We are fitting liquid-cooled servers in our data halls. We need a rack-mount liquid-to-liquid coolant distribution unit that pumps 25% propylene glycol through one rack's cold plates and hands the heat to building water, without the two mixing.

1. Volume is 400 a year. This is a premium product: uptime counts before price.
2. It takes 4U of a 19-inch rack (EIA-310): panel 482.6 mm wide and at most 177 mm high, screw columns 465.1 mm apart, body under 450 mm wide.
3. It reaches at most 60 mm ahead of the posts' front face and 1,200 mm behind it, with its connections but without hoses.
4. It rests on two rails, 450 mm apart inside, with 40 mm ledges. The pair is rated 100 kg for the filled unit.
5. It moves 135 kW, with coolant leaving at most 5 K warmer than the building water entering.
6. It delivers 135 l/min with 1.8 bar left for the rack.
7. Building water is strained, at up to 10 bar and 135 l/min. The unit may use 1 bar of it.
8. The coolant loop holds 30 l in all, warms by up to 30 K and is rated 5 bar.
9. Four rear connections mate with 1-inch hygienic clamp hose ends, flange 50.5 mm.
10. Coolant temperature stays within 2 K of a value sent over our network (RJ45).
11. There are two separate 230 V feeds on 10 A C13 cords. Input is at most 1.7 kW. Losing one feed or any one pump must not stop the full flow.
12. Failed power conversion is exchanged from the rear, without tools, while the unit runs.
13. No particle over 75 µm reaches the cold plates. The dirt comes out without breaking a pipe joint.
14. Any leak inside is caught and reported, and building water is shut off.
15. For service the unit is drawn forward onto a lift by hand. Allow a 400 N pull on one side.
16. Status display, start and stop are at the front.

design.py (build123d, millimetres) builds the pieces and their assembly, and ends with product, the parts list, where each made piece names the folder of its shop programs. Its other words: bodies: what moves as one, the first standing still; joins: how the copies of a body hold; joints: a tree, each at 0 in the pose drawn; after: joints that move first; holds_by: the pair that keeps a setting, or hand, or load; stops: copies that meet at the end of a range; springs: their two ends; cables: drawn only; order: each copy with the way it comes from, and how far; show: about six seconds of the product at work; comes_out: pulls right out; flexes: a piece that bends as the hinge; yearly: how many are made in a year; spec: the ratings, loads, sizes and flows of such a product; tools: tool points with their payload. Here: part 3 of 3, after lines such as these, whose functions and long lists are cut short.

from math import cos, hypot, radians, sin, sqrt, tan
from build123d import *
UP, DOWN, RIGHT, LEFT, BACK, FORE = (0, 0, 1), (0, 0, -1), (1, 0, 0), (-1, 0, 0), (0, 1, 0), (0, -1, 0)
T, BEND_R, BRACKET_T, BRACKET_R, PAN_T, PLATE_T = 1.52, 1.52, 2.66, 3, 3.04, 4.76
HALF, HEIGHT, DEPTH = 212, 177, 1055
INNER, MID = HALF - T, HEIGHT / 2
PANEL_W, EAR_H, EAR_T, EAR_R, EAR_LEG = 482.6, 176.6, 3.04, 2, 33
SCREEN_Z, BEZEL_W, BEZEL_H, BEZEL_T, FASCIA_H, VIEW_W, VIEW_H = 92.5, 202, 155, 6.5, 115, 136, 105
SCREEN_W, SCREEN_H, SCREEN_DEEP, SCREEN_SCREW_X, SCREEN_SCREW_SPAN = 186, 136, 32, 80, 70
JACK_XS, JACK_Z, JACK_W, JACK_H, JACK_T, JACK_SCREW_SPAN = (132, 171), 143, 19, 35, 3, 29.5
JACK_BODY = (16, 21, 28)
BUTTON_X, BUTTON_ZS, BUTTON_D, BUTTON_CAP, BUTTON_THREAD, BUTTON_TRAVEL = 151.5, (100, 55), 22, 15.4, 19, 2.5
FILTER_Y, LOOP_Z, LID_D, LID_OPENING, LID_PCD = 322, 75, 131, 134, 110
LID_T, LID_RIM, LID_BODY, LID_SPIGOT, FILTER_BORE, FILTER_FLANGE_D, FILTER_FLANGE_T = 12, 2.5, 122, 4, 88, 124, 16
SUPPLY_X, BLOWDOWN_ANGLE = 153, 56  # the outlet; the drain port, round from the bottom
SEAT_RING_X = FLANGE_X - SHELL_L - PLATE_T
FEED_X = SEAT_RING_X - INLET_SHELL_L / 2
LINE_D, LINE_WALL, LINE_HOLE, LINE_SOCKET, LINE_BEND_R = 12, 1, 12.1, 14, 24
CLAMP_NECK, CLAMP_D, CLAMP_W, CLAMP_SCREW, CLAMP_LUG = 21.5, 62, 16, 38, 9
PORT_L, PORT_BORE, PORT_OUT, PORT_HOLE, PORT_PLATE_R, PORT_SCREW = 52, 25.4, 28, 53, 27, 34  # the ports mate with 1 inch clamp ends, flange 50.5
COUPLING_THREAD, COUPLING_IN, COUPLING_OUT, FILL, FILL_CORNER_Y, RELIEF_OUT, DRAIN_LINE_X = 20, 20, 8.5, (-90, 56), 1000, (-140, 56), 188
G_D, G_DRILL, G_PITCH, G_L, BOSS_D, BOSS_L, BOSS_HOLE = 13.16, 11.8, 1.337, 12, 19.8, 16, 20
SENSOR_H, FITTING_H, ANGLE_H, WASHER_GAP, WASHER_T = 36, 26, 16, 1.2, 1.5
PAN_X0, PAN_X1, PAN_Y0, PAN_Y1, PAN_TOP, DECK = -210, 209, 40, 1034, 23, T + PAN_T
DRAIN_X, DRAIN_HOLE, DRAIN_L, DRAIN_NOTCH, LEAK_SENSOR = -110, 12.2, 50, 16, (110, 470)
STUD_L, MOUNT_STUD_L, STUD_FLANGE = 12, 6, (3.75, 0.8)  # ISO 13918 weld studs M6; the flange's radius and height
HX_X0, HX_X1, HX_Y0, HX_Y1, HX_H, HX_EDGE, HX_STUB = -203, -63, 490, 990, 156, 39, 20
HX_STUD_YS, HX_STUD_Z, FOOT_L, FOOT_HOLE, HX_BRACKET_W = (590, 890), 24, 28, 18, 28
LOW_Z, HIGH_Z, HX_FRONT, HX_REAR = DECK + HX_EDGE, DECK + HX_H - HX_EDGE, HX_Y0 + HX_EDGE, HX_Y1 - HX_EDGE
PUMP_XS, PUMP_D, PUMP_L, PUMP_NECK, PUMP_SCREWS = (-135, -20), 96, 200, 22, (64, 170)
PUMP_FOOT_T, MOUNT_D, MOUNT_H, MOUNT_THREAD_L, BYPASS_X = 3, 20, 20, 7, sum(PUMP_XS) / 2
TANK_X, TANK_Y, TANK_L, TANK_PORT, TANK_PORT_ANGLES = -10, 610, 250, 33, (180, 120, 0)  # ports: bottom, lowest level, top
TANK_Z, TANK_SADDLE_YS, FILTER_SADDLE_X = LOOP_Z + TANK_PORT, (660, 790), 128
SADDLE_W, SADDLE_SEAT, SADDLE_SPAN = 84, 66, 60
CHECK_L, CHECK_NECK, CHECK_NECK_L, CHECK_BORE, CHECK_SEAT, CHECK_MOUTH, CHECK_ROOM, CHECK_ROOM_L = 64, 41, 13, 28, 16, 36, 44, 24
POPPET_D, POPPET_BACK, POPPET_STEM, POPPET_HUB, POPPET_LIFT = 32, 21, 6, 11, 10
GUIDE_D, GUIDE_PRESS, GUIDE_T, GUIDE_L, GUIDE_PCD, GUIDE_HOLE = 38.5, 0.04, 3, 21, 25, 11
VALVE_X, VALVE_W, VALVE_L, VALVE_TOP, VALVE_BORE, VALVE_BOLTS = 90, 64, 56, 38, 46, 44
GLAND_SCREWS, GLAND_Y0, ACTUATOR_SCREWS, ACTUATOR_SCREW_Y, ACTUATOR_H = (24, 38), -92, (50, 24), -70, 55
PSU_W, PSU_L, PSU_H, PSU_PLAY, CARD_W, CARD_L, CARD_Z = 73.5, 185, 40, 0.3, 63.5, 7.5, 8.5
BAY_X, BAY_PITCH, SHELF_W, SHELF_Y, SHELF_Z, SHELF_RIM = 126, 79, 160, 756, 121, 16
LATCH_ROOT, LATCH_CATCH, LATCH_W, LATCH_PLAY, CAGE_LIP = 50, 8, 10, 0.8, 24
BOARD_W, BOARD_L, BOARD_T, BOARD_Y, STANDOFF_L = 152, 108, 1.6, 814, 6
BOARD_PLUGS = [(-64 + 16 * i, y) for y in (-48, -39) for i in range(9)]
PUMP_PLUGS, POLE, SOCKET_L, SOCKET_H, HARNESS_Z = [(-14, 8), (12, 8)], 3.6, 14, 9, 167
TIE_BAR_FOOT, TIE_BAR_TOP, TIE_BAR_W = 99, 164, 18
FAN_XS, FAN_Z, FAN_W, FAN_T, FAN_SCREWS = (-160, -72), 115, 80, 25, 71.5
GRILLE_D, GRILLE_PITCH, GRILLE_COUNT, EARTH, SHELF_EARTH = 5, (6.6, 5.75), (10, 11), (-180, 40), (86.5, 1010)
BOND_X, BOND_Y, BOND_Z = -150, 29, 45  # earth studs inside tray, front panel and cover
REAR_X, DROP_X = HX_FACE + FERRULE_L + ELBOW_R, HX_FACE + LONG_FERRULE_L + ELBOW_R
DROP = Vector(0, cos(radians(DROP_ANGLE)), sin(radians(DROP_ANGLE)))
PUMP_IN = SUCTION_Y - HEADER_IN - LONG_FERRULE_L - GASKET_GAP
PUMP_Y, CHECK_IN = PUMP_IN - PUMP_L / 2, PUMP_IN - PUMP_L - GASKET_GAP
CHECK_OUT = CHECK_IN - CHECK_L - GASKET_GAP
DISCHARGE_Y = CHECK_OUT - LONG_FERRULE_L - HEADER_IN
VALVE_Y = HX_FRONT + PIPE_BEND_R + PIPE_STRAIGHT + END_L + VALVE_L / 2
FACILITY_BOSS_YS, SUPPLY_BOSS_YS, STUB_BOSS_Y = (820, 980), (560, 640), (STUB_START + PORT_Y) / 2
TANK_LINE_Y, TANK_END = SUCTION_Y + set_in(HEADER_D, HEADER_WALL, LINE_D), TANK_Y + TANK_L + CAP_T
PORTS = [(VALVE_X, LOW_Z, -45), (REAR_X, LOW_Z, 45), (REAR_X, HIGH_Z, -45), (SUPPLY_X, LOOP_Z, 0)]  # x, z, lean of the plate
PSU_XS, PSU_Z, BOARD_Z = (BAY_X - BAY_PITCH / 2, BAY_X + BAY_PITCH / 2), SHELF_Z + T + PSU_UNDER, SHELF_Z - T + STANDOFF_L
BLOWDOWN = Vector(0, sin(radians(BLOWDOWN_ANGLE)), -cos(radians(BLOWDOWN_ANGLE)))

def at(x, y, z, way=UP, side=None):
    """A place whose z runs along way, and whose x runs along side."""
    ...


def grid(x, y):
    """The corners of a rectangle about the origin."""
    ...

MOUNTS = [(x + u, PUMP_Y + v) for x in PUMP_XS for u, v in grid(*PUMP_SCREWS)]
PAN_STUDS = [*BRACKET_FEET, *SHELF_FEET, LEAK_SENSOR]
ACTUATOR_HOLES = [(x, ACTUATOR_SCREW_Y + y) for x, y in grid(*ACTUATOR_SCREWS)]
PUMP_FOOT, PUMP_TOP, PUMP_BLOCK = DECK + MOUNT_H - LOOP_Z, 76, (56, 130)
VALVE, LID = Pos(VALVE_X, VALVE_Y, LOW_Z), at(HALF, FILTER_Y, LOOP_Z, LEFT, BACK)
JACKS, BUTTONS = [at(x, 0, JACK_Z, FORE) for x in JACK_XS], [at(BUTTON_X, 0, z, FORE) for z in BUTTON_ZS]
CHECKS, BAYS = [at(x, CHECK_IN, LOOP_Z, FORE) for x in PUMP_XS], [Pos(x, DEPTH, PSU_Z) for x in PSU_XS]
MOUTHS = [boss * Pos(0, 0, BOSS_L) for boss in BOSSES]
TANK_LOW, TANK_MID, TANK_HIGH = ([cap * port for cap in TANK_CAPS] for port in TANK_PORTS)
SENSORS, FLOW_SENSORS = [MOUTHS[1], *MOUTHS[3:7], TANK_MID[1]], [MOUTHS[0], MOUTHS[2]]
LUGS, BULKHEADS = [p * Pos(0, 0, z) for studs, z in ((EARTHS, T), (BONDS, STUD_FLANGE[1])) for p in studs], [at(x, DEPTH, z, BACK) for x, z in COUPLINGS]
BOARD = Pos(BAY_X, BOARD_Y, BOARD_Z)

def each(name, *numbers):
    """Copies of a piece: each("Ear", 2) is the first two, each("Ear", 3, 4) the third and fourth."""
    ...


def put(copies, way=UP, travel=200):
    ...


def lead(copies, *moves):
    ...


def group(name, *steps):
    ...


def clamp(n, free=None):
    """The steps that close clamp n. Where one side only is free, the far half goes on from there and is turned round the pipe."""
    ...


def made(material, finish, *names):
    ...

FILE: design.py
def standard(name, finish, *names):
    return {piece: {"bought": name, "finish": finish} for piece in names}


def unit(name, finish, material, grams, *threads):
    return {"bought": name, "finish": finish, "material": material, "grams": grams, "threads": threads}


def thread(d, pitch, start, end, male=False):
    return {"male": male, "d": d, "pitch": pitch, "from": start, "to": end}


BLACK, BRIGHT, SS, SS304 = "#262626 paint", "stainless steel", "stainless steel 316", "stainless steel 304"

G_THREAD, BULKHEAD_THREAD = thread(G_D, G_PITCH, (0, 0, 0), (0, 0, -G_L), True), thread(COUPLING_THREAD, 1.5, (0, 0, -T), (0, 0, COUPLING_OUT), True)
SCREEN_UNIT, JACK_UNIT, SUPPLY_UNIT = "touch screen 7 inch 24 V 8 W", "RJ45 feed-through coupler with M3 inserts", "power supply CRPS 230 V to 48 V 1600 W, fused"
BUTTON_UNIT, ACTUATOR_UNIT = "push button 19 mm 24 V 2 A, momentary", "rotary actuator 24 V 5 W 10 Nm, 90 degrees, self-locking"
PIECES = {
    **made("steel DC01", BLACK, "Tray", "Right ledge", "Left ledge", "Cover", "Front panel", "Rear panel", "Drip lip", "Ear"),
    **made("steel DC01", "zinc steel", "Screen clamp", "Shelf", "Tie bar", "Supply cage"),
    **made("aluminium 6063-T6", "#f2f2f2 paint", "Handle"),
    **made(SS304, BRIGHT, "Drip pan", "Drain spigot", "Exchanger bracket", "Tank saddle", "Filter saddle", "Port plate", "Gland plate", "Check spring"),
    **made(SS, BRIGHT, "Ferrule", "Long ferrule", "Port", "Boss", "Inlet bend", "Facility pipe", "Supply pipe", "Rear stub", "Suction header",
           "Discharge header", "Header cap", "Hose tail", "Drop pipe", "Bypass line", "Drain line", "Fill line", "Tank shell", "Tank cap",
           "Filter shell", "Inlet shell", "Filter cap", "Seat ring", "Filter flange", "Filter lid", "Check body", "Poppet", "Poppet guide",
           "Valve body", "Valve end", "Ball", "Stem"),
    **made("PTFE", "white plastic", "Valve seat", "Thrust washer"),
    **made("FR4", "green plastic", "Controller"),
    "Screen": unit(SCREEN_UNIT, "#3c3c3c plastic", "PC-ABS V0", 800,
                   *[thread(5, 0.8, (x, y, -SCREEN_DEEP), (x, y, 11 - SCREEN_DEEP)) for x, y in grid(2 * SCREEN_SCREW_X, SCREEN_SCREW_SPAN)]),
    "Screen gasket": unit("foam panel gasket for a 7 inch screen, 5 x 3", "black rubber", "foam", 1),
    "Screen fascia": unit(SCREEN_UNIT, "#767676 plastic", "PC", 20),
    "Screen glass": unit(SCREEN_UNIT, "#1a1a1a plastic", "glass", 40),
    "Network jack": unit(JACK_UNIT, "white plastic", "PC V0", 12, *[thread(3, 0.5, (0, s * JACK_SCREW_SPAN / 2, 0), (0, s * JACK_SCREW_SPAN / 2, JACK_T)) for s in (-1, 1)]),
    "Jack contacts": unit(JACK_UNIT, "gold", "phosphor bronze", 0.1),
    "Button": unit(BUTTON_UNIT, BRIGHT, SS304, 25, thread(BUTTON_THREAD, 1, (0, 0, 0), (0, 0, -14), True)),
    "Button cap": unit(BUTTON_UNIT, BRIGHT, SS304, 4),
    "Button nut": unit("panel nut M19x1", BRIGHT, SS304, 3, thread(BUTTON_THREAD, 1, (0, 0, 0), (0, 0, 3))),
    "Exchanger": unit("brazed plate heat exchanger 152 kW, 80 plates, 30 bar, Cv 15", BRIGHT, SS, 19000,
                      *[thread(6, 1, (HX_X1, y, DECK + HX_STUD_Z), (HX_X1 + 12, y, DECK + HX_STUD_Z), True) for y in HX_STUD_YS]),
    "Pump": unit("canned centrifugal pump 48 V 1300 W 152 l/min 3.4 bar", BRIGHT, SS, 5500),
    "Rubber mount": unit("anti-vibration mount 20 x 20 M6", "black rubber", "rubber NR", 20,
                         thread(6, 1, (0, 0, 1), (0, 0, MOUNT_THREAD_L)), thread(6, 1, (0, 0, MOUNT_H), (0, 0, MOUNT_H - MOUNT_THREAD_L))),
    "Sealing washer": unit("profile sealing ring DIN 3869 G1/4 EPDM", "black rubber", "rubber EPDM", 0.2),
    "Gasket": unit("clamp gasket ISO 2852 DN38 EPDM", "black rubber", "rubber EPDM", 3),
    "Clamp cap": unit("bolted clamp ISO 2852 DN38, plain half", BRIGHT, SS304, 100),
    "Clamp base": unit("bolted clamp ISO 2852 DN38, tapped half", BRIGHT, SS304, 100,
                       *[thread(6, 1, (s * CLAMP_SCREW, 1, 0), (s * CLAMP_SCREW, CLAMP_LUG, 0)) for s in (-1, 1)]),
    "Elbow": unit("weld elbow 90 degrees 38.1 x 1.6, short radius", BRIGHT, SS, 90),
    "Suction hose": unit("reinforced EPDM elbow hose 38 mm, 10 bar", "black rubber", "rubber EPDM", 70),
    "Hose band": unit("worm-drive hose clamp DIN 3017 32 to 50", BRIGHT, SS304, 25),
    "Feed hose": unit("braided stainless hose DN38 with weld ends, 25 bar", BRIGHT, SS, 300),
    "Tank hose": unit("braided stainless hose DN10 with 12 mm tube ends, 60 bar", BRIGHT, SS, 45),
    "Filter element": unit("filter basket 50 micron, pleated, 72 x 100", BRIGHT, SS, 220),
    "Sensor": unit("pressure and temperature sensor G1/4 24 V 0.3 W", BRIGHT, SS, 60, G_THREAD),
    "Flow sensor": unit("insertion flow sensor G1/4 24 V 0.5 W", BRIGHT, SS, 70, G_THREAD),
    "Level switch": unit("level switch G1/4 24 V 0.2 W", BRIGHT, SS, 40, G_THREAD),
    "Vent valve": unit("automatic air vent G1/4", BRIGHT, SS, 50, G_THREAD),
    "Charging valve": unit("Schrader air charging valve G1/4", BRIGHT, SS, 25, G_THREAD),
    "Tank plug": unit("blanking plug G1/4", BRIGHT, SS, 25, G_THREAD),
    "Relief valve": unit("angle relief valve, adjustable G1/4 stud to 12 mm hose, 5 bar", BRIGHT, SS, 80, G_THREAD),
    "Bypass valve": unit("spring-loaded bypass valve, adjustable G1/4 stud to 12 mm tube, 3.2 bar", BRIGHT, SS, 120, G_THREAD),
    "Elbow fitting": unit("compression elbow, adjustable G1/4 stud to 12 mm tube", BRIGHT, SS, 70, G_THREAD),
    "Tube fitting": unit("compression fitting G1/4 to 12 mm tube", BRIGHT, SS, 45, G_THREAD),
    "Fill coupling": unit("valved bulkhead coupling for 12 mm tube", BRIGHT, SS, 70, BULKHEAD_THREAD),
    "Drain coupling": unit("valved bulkhead coupling for 12 mm tube", BRIGHT, SS, 70, BULKHEAD_THREAD),
    "Relief outlet": unit("bulkhead connector for 12 mm hose", BRIGHT, SS, 50, BULKHEAD_THREAD),
    "Coupling nut": unit("panel nut M20x1.5", BRIGHT, SS304, 7, thread(COUPLING_THREAD, 1.5, (0, 0, 0), (0, 0, 5))),
    "Actuator": unit(ACTUATOR_UNIT, "orange plastic", "PC-ABS V0", 600, *[thread(5, 0.8, (x, y, 0), (x, y, 10)) for x, y in ACTUATOR_HOLES]),
    "Actuator hub": unit(ACTUATOR_UNIT, BRIGHT, SS304, 50),
    "Leak sensor": unit("leak sensor with sensing cord 24 V 0.2 W", "blue plastic", "PBT-GF30", 20),
    "Power supply": unit(SUPPLY_UNIT, "zinc steel", "galvanised steel DX51D", 1000),
    "Supply latch": {**unit(SUPPLY_UNIT, BRIGHT, "stainless spring steel 301", 5), "flexible": True},
    "Supply handle": unit(SUPPLY_UNIT, "black plastic", "PA6-GF30", 2),
    "Supply inlet": unit(SUPPLY_UNIT, "black plastic", "PBT-GF30 V0", 10),
    "Supply socket": unit("card-edge power socket CRPS 2 x 25", "black plastic", "PBT-GF30 V0", 15),
    "Fan": unit("fan 80 x 25 24 V 3 W 45 CFM 60 Pa", "black plastic", "PBT-GF30 V0", 90),
    "Blind nut": unit("blind self-clinching nut M3, hardened", BRIGHT, "stainless steel 420", 1, thread(3, 0.5, (0, 0, -0.9), (0, 0, 5.3))),
    "Earth lug": unit("serrated ring terminal M6", "tin", "copper", 0.7),
    "Pan nut": unit("flanged lock nut ISO 7043 M6", BRIGHT, SS304, 3.5, thread(6, 1, (0, 0, 0), (0, 0, 8))),
    **{name: unit(f"weld stud ISO 13918 M6 x {length}", BRIGHT, SS304, 0.2 * length, thread(6, 1, (0, 0, STUD_FLANGE[1]), (0, 0, length), True))
       for name, length in (("Pan stud", STUD_L), ("Mount stud", MOUNT_STUD_L), ("Bond stud", STUD_L))},
    **standard("ORING 90x3 EPDM", "black rubber", "Lid seal"),
    **standard("ORING 32x2 EPDM", "black rubber", "Seat seal"),
    **standard("ORING 72x5 EPDM", "black rubber", "Element seal"),
    **standard("ORING 42x2.5 EPDM", "black rubber", "End seal"),
    **standard("ORING 11x2 EPDM", "black rubber", "Stem seal"),
    **standard("ISO10642 M3x6", "blackened steel", "Skin screw"),
    **standard("ISO10642 M3x8", BRIGHT, "Pan screw"),
    **standard("ISO10642 M4x20", BRIGHT, "Lid screw"),
    **standard("ISO10642 M5x12", BRIGHT, "Gland screw"),
    **standard("ISO4762 M5x12", BRIGHT, "Actuator screw"),
    **standard("ISO7380 M5x30", BRIGHT, "Handle screw"),
    **standard("ISO4762 M5x80", BRIGHT, "Valve bolt"),
    **standard("ISO4762 M6x8", BRIGHT, "Mount screw"),  # with a locking patch
    **standard("ISO4762 M6x20", BRIGHT, "Clamp screw"),  # with a locking patch
    **standard("ISO7380 M5x8", BRIGHT, "Rear screw"),
    **standard("ISO7380 M5x10", BRIGHT, "Ear screw", "Screen screw"),
    **standard("ISO7045 M3x5", "blackened steel", "Jack screw"),
    **standard("ISO7045 M3x6", "zinc steel", "Board screw"),
    **standard("TAPPING 4.8x13", "zinc steel", "Fan screw"),
    **standard("ISO7040 M5", BRIGHT, "Valve nut"),
    **standard("ISO7040 M6", BRIGHT, "Exchanger nut"),
    **standard("ISO4032 M6", BRIGHT, "Earth nut"),
    **standard("ISO7089 M3", "zinc steel", "Jack washer"),
    **standard("ISO7089 M5", BRIGHT, "Rear washer"),
    **standard("CLINCH M3", BRIGHT, "Skin nut"),
    **standard("CLINCH M5", "zinc steel", "Ear nut", "Shelf nut"),
    **standard("STUD M6x12", BRIGHT, "Earth stud"),
    **standard("STANDOFF M5x12", "zinc steel", "Handle nut"),
    **standard("STANDOFF M3x6", "zinc steel", "Standoff"),
}

# TIG welded stainless spools: the first copy lies in the jig; each of the others comes from its side and is welded to the one named
WELDMENTS = {
    "inlet spool": ["Inlet bend-1", ("Ferrule-1", LEFT, "Inlet bend-1"), ("Valve end-1", BACK, "Inlet bend-1")],
    "facility spool": ["Port-1", ("Port plate-1", FORE, "Port-1"), ("Facility pipe-1", FORE, "Port-1"), ("Valve end-2", FORE, "Facility pipe-1"),
                       ("Boss-1", RIGHT, "Facility pipe-1"), ("Boss-2", RIGHT, "Facility pipe-1")],
    **{name: [f"Port-{n + 1}", (f"Port plate-{n + 1}", FORE, f"Port-{n + 1}"), (f"Rear stub-{n}", FORE, f"Port-{n + 1}"), (f"Elbow-{n}", FORE, f"Rear stub-{n}"),
              (f"Ferrule-{n + 1}", LEFT, f"Elbow-{n}"), (f"Boss-{n + 4}", LEFT, f"Rear stub-{n}")] for n, name in ((1, "outlet spool"), (2, "return spool"))},
    "supply spool": ["Port-4", ("Port plate-4", FORE, "Port-4"), ("Supply pipe-1", FORE, "Port-4"), ("Ferrule-5", FORE, "Supply pipe-1"),
                     ("Boss-3", UP, "Supply pipe-1"), ("Boss-4", UP, "Supply pipe-1")],
    "suction spool": ["Suction header-1", *[(copy, way, "Suction header-1") for copy, way in (
        ("Tank hose-1", BACK), ("Drop pipe-1", tuple(DROP)), ("Long ferrule-1", FORE), ("Long ferrule-2", FORE), ("Boss-9", UP), ("Header cap-1", LEFT), ("Header cap-2", RIGHT))]],
    "discharge spool": ["Discharge header-1", *[(copy, way, "Discharge header-1") for copy, way in (
        ("Long ferrule-3", BACK), ("Long ferrule-4", BACK), ("Feed hose-1", BACK), ("Boss-7", UP), ("Boss-8", UP), ("Header cap-3", LEFT), ("Header cap-4", RIGHT))],
        ("Ferrule-4", BACK, "Feed hose-1")],
    "filter housing": ["Seat ring-1", ("Inlet shell-1", LEFT, "Seat ring-1"), ("Filter shell-1", RIGHT, "Seat ring-1"), ("Long ferrule-5", FORE, "Inlet shell-1"),
                       ("Long ferrule-6", BACK, "Filter shell-1"), ("Boss-10", UP, "Filter shell-1"), ("Boss-11", UP, "Inlet shell-1"), ("Boss-12", tuple(BLOWDOWN), "Inlet shell-1"),
                       ("Filter cap-1", LEFT, "Inlet shell-1"), ("Filter flange-1", RIGHT, "Filter shell-1"), ("Filter saddle-1", DOWN, "Filter shell-1")],
    "tank": ["Tank shell-1", *[(copy, way, "Tank shell-1") for copy, way in (("Tank cap-1", FORE), ("Tank cap-2", BACK), ("Tank saddle-1", DOWN), ("Tank saddle-2", DOWN))]],
}
FERRULE_PAIRS = [("Exchanger-1", "Ferrule-1"), ("Exchanger-1", "Hose tail-1"), ("Exchanger-1", "Ferrule-2"), ("Exchanger-1", "Ferrule-3"),
                 ("Pump-1", "Long ferrule-1"), ("Pump-2", "Long ferrule-2"), ("Pump-1", "Check body-1"), ("Pump-2", "Check body-2"),
                 ("Check body-1", "Long ferrule-3"), ("Check body-2", "Long ferrule-4"), ("Ferrule-4", "Long ferrule-5"), ("Ferrule-5", "Long ferrule-6")]
DECK_STUDS = each("Pan stud", len(PAN_STUDS)) + each("Mount stud", len(MOUNTS))
PRESSED = {"Front panel-1": each("Skin nut", 4) + each("Ear nut", 8), "Rear panel-1": each("Skin nut", 5, 10) + ["Earth stud-1"],
           "Drip pan-1": each("Blind nut", 6), "Right ledge-1": each("Skin nut", 11, 14),
           "Left ledge-1": each("Skin nut", 15, 18), "Shelf-1": each("Shelf nut", 3) + each("Standoff", 6) + ["Earth stud-2"],
           "Ear-1": each("Handle nut", 2), "Ear-2": each("Handle nut", 3, 4)}
JOINS = [
    *[[copy, to, "weld"] for steps in WELDMENTS.values() for copy, _, to in steps[1:]],
    ["Drain spigot-1", "Drip pan-1", "weld"],
    *[[ledge, "Tray-1", "weld"] for ledge in ("Right ledge-1", "Left ledge-1")],  # spot welds
    *[[cage, "Shelf-1", "weld"] for cage in each("Supply cage", 2)],  # stitch welds, in a jig that locates on the standoffs' holes
    ["Tie bar-1", "Shelf-1", "weld"],  # spot welds
    *[[lip, "Rear panel-1", "weld"] for lip in each("Drip lip", 3)],  # seam welds along the fold, so that nothing runs down behind it
    *[["Drip pan-1", stud, "weld"] for stud in DECK_STUDS],  # stud welds, which leave the floor whole
    *[[f"Bond stud-{n}", sheet, "weld"] for n, sheet in enumerate(("Tray-1", "Front panel-1", "Cover-1"), 1)],  # stud welds, masked from the powder
    *[["Suction hose-1", other, "clamp"] for other in ("Hose tail-1", "Drop pipe-1", *each("Hose band", 2))],
    *[[copy, sheet, "press"] for sheet, copies in PRESSED.items() for copy in copies],  # clinched: the sheet flows into an undercut of the shank
    *[[f"Clamp cap-{n}", end, "clamp"] for n, pair in enumerate(FERRULE_PAIRS, 1) for end in pair],
    *[[line, fitting, "crimp"] for line, fitting in (("Tank hose-1", "Tube fitting-1"), ("Fill line-1", "Tube fitting-2"), ("Fill line-1", "Fill coupling-1"),
                                                     ("Drain line-1", "Elbow fitting-2"), ("Drain line-1", "Drain coupling-1"),
                                                     ("Bypass line-1", "Bypass valve-1"), ("Bypass line-1", "Elbow fitting-1"))],  # a nut swages a ferrule onto the tube
    *[[f"Poppet guide-{n}", f"Check body-{n}", "press"] for n in (1, 2)],  # holds it on the bench; in service the gasket and ferrule behind it do
    *[[socket, "Controller-1", "solder"] for socket in each("Supply socket", 2)],
]


def welded(name, *fitted):
    """A spool as a group, with what is fitted once it has cooled."""
    first, *others = WELDMENTS[name]
    return group(name, {"put": [first]}, *[put(copy, way, 80) for copy, way, _ in others], *fitted)


def sealed(way, *units):
    """Screws units into their ports, each on its sealing washer: (the port's number, the unit)."""
    return [put([f"Sealing washer-{n}" for n, _ in units], way), put([copy for _, copy in units], way)]

def bonded(n, way):
    """Welds earth stud n on, and fits its lug."""
    return [put(copy, way) for copy in (f"Bond stud-{n}", f"Earth lug-{n + 2}", f"Earth nut-{n + 2}")]


ORDER = [
    welded("inlet spool", put("End seal-1", BACK), put("Seat seal-1", BACK), put("Valve seat-1", BACK)),
    welded("facility spool", put("End seal-2", FORE), put("Seat seal-2", FORE), put("Valve seat-2", FORE), *sealed(RIGHT, (1, "Flow sensor-1"), (2, "Sensor-1"))),
    welded("outlet spool", *sealed(LEFT, (5, "Sensor-3"))),
    welded("return spool", *sealed(LEFT, (6, "Sensor-4"))),
    welded("supply spool", *sealed(UP, (3, "Flow sensor-2"), (4, "Sensor-2"))),
    group("hose", {"put": ["Suction hose-1"]}, put("Hose band-1", LEFT), put("Hose band-2", tuple(-DROP))),
    welded("suction spool", *sealed(UP, (9, "Elbow fitting-1")), put("Bypass line-1", FORE, 400), put("@hose", tuple(DROP)), put("Hose tail-1", LEFT)),
    welded("discharge spool", *sealed(UP, (7, "Sensor-5"), (8, "Bypass valve-1"))),
    welded("filter housing", *sealed(UP, (10, "Vent valve-1"), (11, "Relief valve-1")), *sealed(tuple(BLOWDOWN), (12, "Elbow fitting-2"))),
    welded("tank", *sealed(FORE, (13, "Tube fitting-1"), (15, "Level switch-1"), (17, "Charging valve-1")),
           *sealed(BACK, (14, "Tube fitting-2"), (16, "Sensor-6"), (18, "Tank plug-1"))),
    group("stem", {"put": ["Stem-1"]}, put("Stem seal-1", DOWN)),
    group("valve", {"put": ["Valve body-1"]}, put("Ball-1", BACK), put("@stem"), put("Thrust washer-1"), put("Gland plate-1"), put(each("Gland screw", 4)),
          put("@inlet spool", FORE, 300), put("@facility spool", BACK),
          *[lead(each(name, n, n + 1), (0, y, 0), (x, 0, 0)) for name, y in (("Valve bolt", 85), ("Valve nut", -12)) for n, x in ((1, -40), (3, 40))],
          put(["Actuator-1", "Actuator hub-1"]), put(each("Actuator screw", 4), DOWN)),
    *[group(f"check valve {n}", {"put": [f"Check body-{n}"]}, *[put(f"{name}-{n}", FORE) for name in ("Poppet", "Check spring", "Poppet guide")]) for n in (1, 2)],
    group("circuit", {"put": ["Exchanger-1"]}, put(each("Exchanger bracket", 2), RIGHT), put(each("Exchanger nut", 2), RIGHT), put(each("Gasket", 4), RIGHT),
          put("@valve", RIGHT), *clamp(1, DOWN), lead("@outlet spool", (5, 0, 0), (0, 0, -100)), *clamp(3, DOWN),
          lead("@suction spool", (10, 0, 0), (0, 0, 200)), *clamp(2, UP), lead("@tank", (0, 16, 0), (0, 0, 200)),
          lead("@return spool", (10, 0, 0), (0, 0, 200)), *clamp(4, UP), put("Fill line-1", BACK, 300), put("Fill coupling-1", BACK),
          put(each("Gasket", 5, 6), FORE, 400), put(each("Pump", 2), FORE, 400), *clamp(5, UP), *clamp(6, UP),
          put(each("Gasket", 7, 8), FORE), put(["@check valve 1", "@check valve 2"], FORE), *clamp(7, UP), *clamp(8, UP),
          put(each("Gasket", 9, 10), FORE), put("@discharge spool", FORE), *clamp(9), *clamp(10),
          lead("Gasket-11", (0, 5, 0), (0, 0, 200)), lead("@filter housing", (0, 5, 0), (300, 0, 0)), *clamp(11, UP),
          lead("Gasket-12", (0, 5, 0), (0, 0, 200)), lead("@supply spool", (0, 5, 0), (0, 0, 200)), *clamp(12)),
    group("controller", {"put": ["Controller-1"]}, put(each("Supply socket", 2))),
    group("shelf", {"put": ["Shelf-1"]}, put("Earth stud-2"), put(each("Supply cage", 2)), put("Tie bar-1", FORE),
          put("Earth lug-2", DOWN), put("Earth nut-2", DOWN), lead(each("Shelf nut", 3), (0, -10, 0), (0, 0, -150)),
          put(each("Standoff", 6), DOWN), lead("@controller", (0, 0, 1), (0, -2, 0), (0, 0, 200)), put(each("Board screw", 6))),
    group("skid", {"put": ["Drip pan-1"]}, put("Drain spigot-1", BACK), put(DECK_STUDS), put(each("Blind nut", 6)),
          put(each("Rubber mount", len(MOUNTS))), put("Leak sensor-1"), put("Pan nut-11"), put("@circuit"), put(each("Mount screw", len(MOUNTS))),
          *[lead(f"Pan nut-{n}", (0, 0, 11), (x, y, 0), (0, 0, 200)) for n, x, y in (
              (1, 90, 0), (2, 8, 0), (3, 90, 0), (4, 30, 0), (5, 90, 0), (6, 30, 0), (7, 0, -40), (8, -25, 85))],
          put("@shelf"), *[lead(f"Pan nut-{n}", (0, 0, 11), (0, 25, 0), (0, 0, -5), (x, 0, 0), (0, 0, 15), (60, 0, 0)) for n, x in ((9, 115), (10, 52))],
          put("Drain line-1", RIGHT), put("Drain coupling-1", BACK)),
    group("front", {"put": ["Front panel-1"]}, *bonded(2, BACK), lead(each("Skin nut", 4), (0, 0, 10), (0, 50, 0)), lead(each("Ear nut", 4), (-10, 0, 0), (0, 50, 0)),
          lead(each("Ear nut", 5, 8), (10, 0, 0), (0, 50, 0)), put("Screen gasket-1", FORE),
          put(["Screen-1", "Screen fascia-1", "Screen glass-1"], FORE), put(each("Screen clamp", 2), BACK),
          put(each("Screen screw", 4), BACK), *[put([f"Network jack-{n}", f"Jack contacts-{n}"], FORE) for n in (1, 2)],
          put(each("Jack washer", 4), BACK), put(each("Jack screw", 4), BACK),
          *[put([f"Button-{n}", f"Button cap-{n}"], FORE) for n in (1, 2)], put(each("Button nut", 2), BACK)),
    group("rear", {"put": ["Rear panel-1"]}, put(each("Drip lip", 3), FORE), lead(each("Skin nut", 5, 8), (0, 0, 3), (0, -50, 0)), lead(each("Skin nut", 9, 10), (0, 0, -10), (0, -50, 0)),
          put("Earth stud-1", BACK), put("Earth lug-1", FORE), put("Earth nut-1", FORE), put(each("Fan", 2), FORE), put(each("Fan screw", 8), BACK),
          put("Relief outlet-1", FORE), put("Coupling nut-3", BACK)),
    group("cover", {"put": ["Cover-1"]}, *bonded(3, DOWN)),
    *[group(f"ear {n}", {"put": [f"Ear-{n}"]}, put(each("Handle nut", 2 * n - 1, 2 * n), BACK)) for n in (1, 2)],
    group("basket", {"put": ["Filter element-1"]}, put("Element seal-1", LEFT)),
    {"put": ["Tray-1"]}, put(["Right ledge-1", "Left ledge-1"]), *bonded(1, UP),
    lead(each("Skin nut", 11, 14), (-30, 0, 0), (0, 0, 50)), lead(each("Skin nut", 15, 18), (30, 0, 0), (0, 0, 50)),
    put("@skid", BACK, 1100), put("@rear", BACK), put("@front", FORE), put(each("Skin screw", 8) + each("Pan screw", 6), DOWN), put(each("Skin screw", 9, 10)),
    put(each("Rear washer", 11), BACK), put(each("Rear screw", 11), BACK), put(each("Coupling nut", 2), BACK),
    put("@basket", RIGHT), put("Lid seal-1", RIGHT), put("Filter lid-1", RIGHT), put(each("Lid screw", 6), RIGHT),
    put("@cover"), put(each("Skin screw", 11, 14), RIGHT), put(each("Skin screw", 15, 18), LEFT),
    put("@ear 1", RIGHT), put(each("Ear screw", 4), RIGHT), put("@ear 2", LEFT), put(each("Ear screw", 5, 8), LEFT),
    put(each("Handle", 2), FORE), put(each("Handle screw", 4), FORE), *[put([f"Power supply-{n}", f"Supply latch-{n}", f"Supply handle-{n}", f"Supply inlet-{n}"], BACK, 250) for n in (1, 2)],
]


def cable(d, colour, *points):
    """Leaves the first point and reaches the last; each point has the way that the cable runs there."""
    return {"d": d, "finish": f"{colour} rubber", "through": [["case", tuple(point), tuple(way)] for point, way in points]}


def wire(start, way, plug, *via, d=4, colour="grey"):
    """From a unit, up under the cover and over the tie bar, to a plug on the controller."""
    x, y, z = (BOARD * Pos(*plug, BOARD_T)).position
    return cable(d, colour, (start, way), *via, aloft(x, SHELF_Y - TIE_BAR_W - 2), aloft(x, SHELF_Y), ((x, y, z), DOWN))


def tail(port, height=SENSOR_H):
    """Where the cable leaves a unit that is screwed into this port, and its way."""
    return (port * Pos(0, 0, height)).position, port.z_axis.direction


def mouth(n):
    return PORTS[n][0], DEPTH + PORT_OUT - 3, PORTS[n][1]


def aloft(x, y, way=BACK):
    return (x, y, HARNESS_Z), way


def earth(start, end, *via):
    """An earth wire from lug to lug, each given by its number. Where two wires meet on a stud one lug is drawn"""
    (a, out), (b, back) = (tail(LUGS[n - 1] * Rot(0, 0, turn) * Pos(5.5, 0, 0.5) * Rot(0, 60, 0), 0) for n, turn in (start, end))
    return cable(3, "green", (a, out), *via, (b, -back))


PAST_LEG = [((DRAIN_LINE_X, SHELF_Y + 20, LOW_Z + 5), FORE), ((DRAIN_LINE_X, SHELF_Y - 40, SHELF_Z), UP)]
PAST_RELIEF, CORD_Z = aloft(SEAT_RING_X, FILTER_Y), DECK + 2.5
CORD_X, CORD_GAP_X, CORD_Y, CORD_R = HX_X1 + FOOT_L + 15, (HX_X1 + TANK_X - SADDLE_W / 2) / 2, PAN_Y1 - 10, 14
CORD_REAR = [  # along the exchanger, round its brackets and the tank's saddles, across the drain's mouth and back under the drain line
    *[(CORD_X, y, BACK) for y in (HX_FRONT, HX_STUD_YS[0])], *[(CORD_GAP_X, y, BACK) for y in (TANK_SADDLE_YS[0], TANK_SADDLE_YS[1] + FOOT_L)],
    *[(CORD_X, y, BACK) for y in (HX_STUD_YS[1], HX_REAR)], (DRAIN_X, CORD_Y - 2 * CORD_R, LEFT), (DRAIN_X - CORD_R, CORD_Y - CORD_R, BACK),
    *[(x, CORD_Y, RIGHT) for x in (DRAIN_X, DRAIN_LINE_X - 2 * CORD_R)], *[(DRAIN_LINE_X, y, FORE) for y in (CORD_Y - 2 * CORD_R, SUPPLY_BOSS_YS[0])],
]
TURN_BACK = aloft(TANK_X + 45, SHELF_Y - 60, RIGHT)
SIGNALS = [  # in the order of the controller's plugs
    *[((x, PUMP_Y + 20, LOOP_Z + PUMP_TOP), UP, aloft(x + 40, PUMP_Y + 60)) for x in PUMP_XS],
    ((40, SCREEN_DEEP, SCREEN_Z + 50), BACK, aloft(60, 120), PAST_RELIEF),
    (*tail(SENSORS[4]), aloft(DROP_X + 40, DISCHARGE_Y + 40), PAST_RELIEF),
    ((VALVE_X, VALVE_Y, LOW_Z + VALVE_TOP + PLATE_T + ACTUATOR_H), UP),
    (*tail(FLOW_SENSORS[1]), aloft(SUPPLY_X - 15, SUPPLY_BOSS_YS[0] + 40)),
    (*tail(SENSORS[1]), aloft(SUPPLY_X + 5, SUPPLY_BOSS_YS[1] + 40)),
    *[(*tail(port), *PAST_LEG) for port in (FLOW_SENSORS[0], SENSORS[0])],
    *[(*tail(port), ((HX_X1 - 12, STUB_BOSS_Y, HIGH_Z + 25), UP), aloft(HX_X1, HX_REAR, FORE), TURN_BACK) for port in SENSORS[2:4]],
    (*tail(SENSORS[5]), aloft(TANK_X + 15, TANK_END + 30, FORE), TURN_BACK),
    (*tail(TANK_MID[0], 30), ((TANK_X - 8, TANK_Y - 48, TANK_Z - 8), UP), aloft(TANK_X + 15, TANK_Y - 40)),
    ((LEAK_SENSOR[0] + 12, LEAK_SENSOR[1], DECK + 12), UP, aloft(LEAK_SENSOR[0] + 12, LEAK_SENSOR[1] + 60)),
    *[((x, DEPTH - T - FAN_T, FAN_Z + FAN_W / 2 - 1), FORE, aloft(x + 30, HX_Y1, FORE), TURN_BACK) for x in FAN_XS],
    *[((BUTTON_X, 30, z), BACK, aloft(BUTTON_X + 30, 120)) for z in BUTTON_ZS],
]
CABLES = [  # the signal cables have two to four cores, each in one jacket; their plugs aren't drawn
    *[wire(start, way, plug, *via) for (start, way, *via), plug in zip(SIGNALS, BOARD_PLUGS)],
    *[wire((x + pole, PUMP_Y + 50, LOOP_Z + PUMP_TOP), UP, (u + pole, v), aloft(x + 50 + pole, PUMP_Y + 100), d=5, colour=colour)
      for x, (u, v) in zip(PUMP_XS, PUMP_PLUGS) for pole, colour in ((-POLE, "black"), (POLE, "red"))],
    *[cable(5, "blue", ((x, JACK_BODY[2], JACK_Z), BACK), ((SCREEN_SCREW_X - 20, SCREEN_DEEP, z), FORE)) for x, z in zip(JACK_XS, (JACK_Z, JACK_Z - 15))],
    earth((1, 0), (2, 0), *[((x, DEPTH - 20, EARTH[1] - 5), RIGHT) for x in (RELIEF_OUT[0] - 15, FILL[0] + 15)],
          ((TANK_X - 20, DEPTH - 20, LOOP_Z - 7), RIGHT), ((REAR_X + 35, DEPTH - 25, LOOP_Z + 14), RIGHT)),
    earth((3, 180), (1, 180), ((EARTH[0], BOND_Y, EARTH[1]), LEFT), *[((3.5 - INNER, y, EARTH[1]), BACK) for y in (PAN_Y0 + 40, HX_Y0, HX_Y1)]),
    earth((3, 0), (4, 0)),
    earth((1, 90), (5, 180), *[((EARTH[0] - 10, SHELF_EARTH[1], z), UP) for z in (LOOP_Z, FAN_Z + 25)]),  # with slack to lift the cover off
    cable(4, "yellow", ((LEAK_SENSOR[0] + 34, LEAK_SENSOR[1] - 10, CORD_Z), FORE), *[((HALF - LID_T - 2, y, CORD_Z), FORE) for y in (PUMP_IN, CHECK_OUT)],
          ((FEED_X, DISCHARGE_Y - 30, CORD_Z), LEFT), *[((BYPASS_X, y, CORD_Z), BACK) for y in (CHECK_OUT, PUMP_IN)], *[((x, y, CORD_Z), way) for x, y, way in CORD_REAR],
          ((LEAK_SENSOR[0] + 34, LEAK_SENSOR[1] + 10, CORD_Z), FORE)),  # the leak sensor's cord, round the whole pan; its two sleeves against dew from the facility inlet aren't drawn
    cable(LINE_D, "white", tail(MOUTHS[10] * at(0, 0, ANGLE_H, RIGHT), FITTING_H), *[((REAR_X + 25, y, HIGH_Z + 32), BACK) for y in (HX_Y0, TANK_END)],
          ((HX_X1 - 20, HX_Y1 + 20, HIGH_Z + 28), LEFT), ((RELIEF_OUT[0], HX_Y1 + 10, FAN_Z - 15), DOWN),
          ((RELIEF_OUT[0], DEPTH - COUPLING_IN, RELIEF_OUT[1]), BACK)),
]

product = {
    "name": "Rack-mount 4U liquid-to-liquid coolant distribution unit",
    "yearly": 400,
    "pieces": PIECES,
    "bodies": {"case": ["Tray-1"], "ball": ["Ball-1", "Stem-1", "Stem seal-1", "Actuator hub-1"],
               **{f"{body} {n}": [f"{piece}-{n}"] for body, piece in (("poppet", "Poppet"), ("button", "Button cap"), ("catch", "Supply latch")) for n in (1, 2)},
               **{f"supply {n}": [f"Power supply-{n}", f"Supply handle-{n}", f"Supply inlet-{n}"] for n in (1, 2)}},
    "joins": JOINS,

    "joints": [
        {"name": "valve", "type": "hinge", "on": "case", "moves": "ball", "at": tuple(VALVE.position), "axis": UP, "range": [0, 90], "holds_by": ["Actuator-1", "Actuator hub-1"]},  # its end stops are in the actuator
        *[{"name": f"check {n}", "type": "slide", "on": "case", "moves": f"poppet {n}", "at": tuple(p.position), "axis": FORE, "range": [0, POPPET_LIFT], "holds_by": "load"}
          for n, p in enumerate(CHECKS, 1)],
        *[{"name": f"press {n}", "type": "slide", "on": "case", "moves": f"button {n}", "at": tuple(p.position), "axis": BACK, "range": [0, BUTTON_TRAVEL]}
          for n, p in enumerate(BUTTONS, 1)],
        *[{"name": f"pull {n}", "type": "slide", "on": "case", "moves": f"supply {n}", "at": tuple(p.position), "axis": BACK, "range": [0, PSU_L + CARD_L],
           "comes_out": True, "after": {f"latch {n}": 3}} for n, p in enumerate(BAYS, 1)],
        *[{"name": f"latch {n}", "type": "hinge", "on": f"supply {n}", "moves": f"catch {n}", "at": (x + PSU_W / 2, DEPTH - LATCH_ROOT, PSU_Z), "axis": UP,
           "range": [0, 3], "flexes": f"Supply latch-{n}"} for n, x in enumerate(PSU_XS, 1)],
    ],
    "stops": [{"joint": f"check {n}", "at": lift, "between": [f"Poppet-{n}", f"{stop}-{n}"]} for n in (1, 2) for lift, stop in ((0, "Check body"), (POPPET_LIFT, "Poppet guide"))]
             + [{"joint": f"pull {n}", "at": 0, "between": [f"Power supply-{n}", f"Supply cage-{n}"]} for n in (1, 2)],
    "springs": [{"copy": f"Check spring-{n}", "from": [f"poppet {n}", (x, CHECK_IN - POPPET_BACK, LOOP_Z)], "to": ["case", (x, CHECK_IN - CHECK_L + GUIDE_T, LOOP_Z)]}
                for n, x in enumerate(PUMP_XS, 1)],
    "cables": CABLES,
    "order": ORDER,
    "spec": {
        "size": [PANEL_W, None, HEIGHT], "grams": 85000, "volts": 230, "watts": 1500,
        "mates": [["Ear-1", "rack 19 4U"], ["Network jack-1", "RJ45 jack"], ["Power supply-1", "CRPS"], ["Supply cage-1", "CRPS bay"],
                  ["Supply inlet-1", "C14"], ["Fan-1", "fan 80"]],
        "swap": {"pull": BACK, "grip": "Supply handle-1", "release": "latch 1", "tools": False},  # a supply; the whole unit lies on the rack's support rails, and is drained, unscrewed and pulled onto a lift
        "air": {"in": RIGHT, "watts": 150, "rise": 15},  # in at both side walls, out at the rear fans
        "loop": {"of": "PG25", "lpm": 152, "bar": 5, "outside_bar": 2},
        "flows": [{"of": "water", "bar": 10, "lpm": 152, "in": mouth(0), "out": mouth(1), "open": {"valve": 0}, "shut": {"valve": 90}, "bore": 25},
                  {"of": "PG25", "bar": 5, "lpm": 152, "in": mouth(2), "out": mouth(3), "open": {"check 1": POPPET_LIFT}, "shut": {"check 1": 0}}],  # pump 1 runs and pump 2 stands by; they take turns
        "loads": [{"on": "Handle-1", "newtons": 400, "way": FORE}, {"in": "Valve body-1", "bar": 10}, {"in": "Filter shell-1", "bar": 6.6},
                  {"in": "Tank shell-1", "bar": 5}, {"joint": "valve", "newton_metres": 10}],  # the filter: a third over the relief valve's setting; the valve: a stalled actuator
    },

    "show": [{"move": {"press 1": BUTTON_TRAVEL}, "seconds": 0.4}, {"move": {"press 1": 0}, "seconds": 0.4}, {"light": True, "seconds": 0.5},
             {"move": {"check 1": POPPET_LIFT, "valve": 90}, "seconds": 1}, {"move": {"valve": 30}, "seconds": 1},
             {"move": {"latch 2": 3}, "seconds": 0.3}, {"move": {"pull 2": 150}, "seconds": 1.1}, {"move": {"pull 2": 0}, "seconds": 1.1},
             {"move": {"latch 2": 0}, "seconds": 0.2}],
}
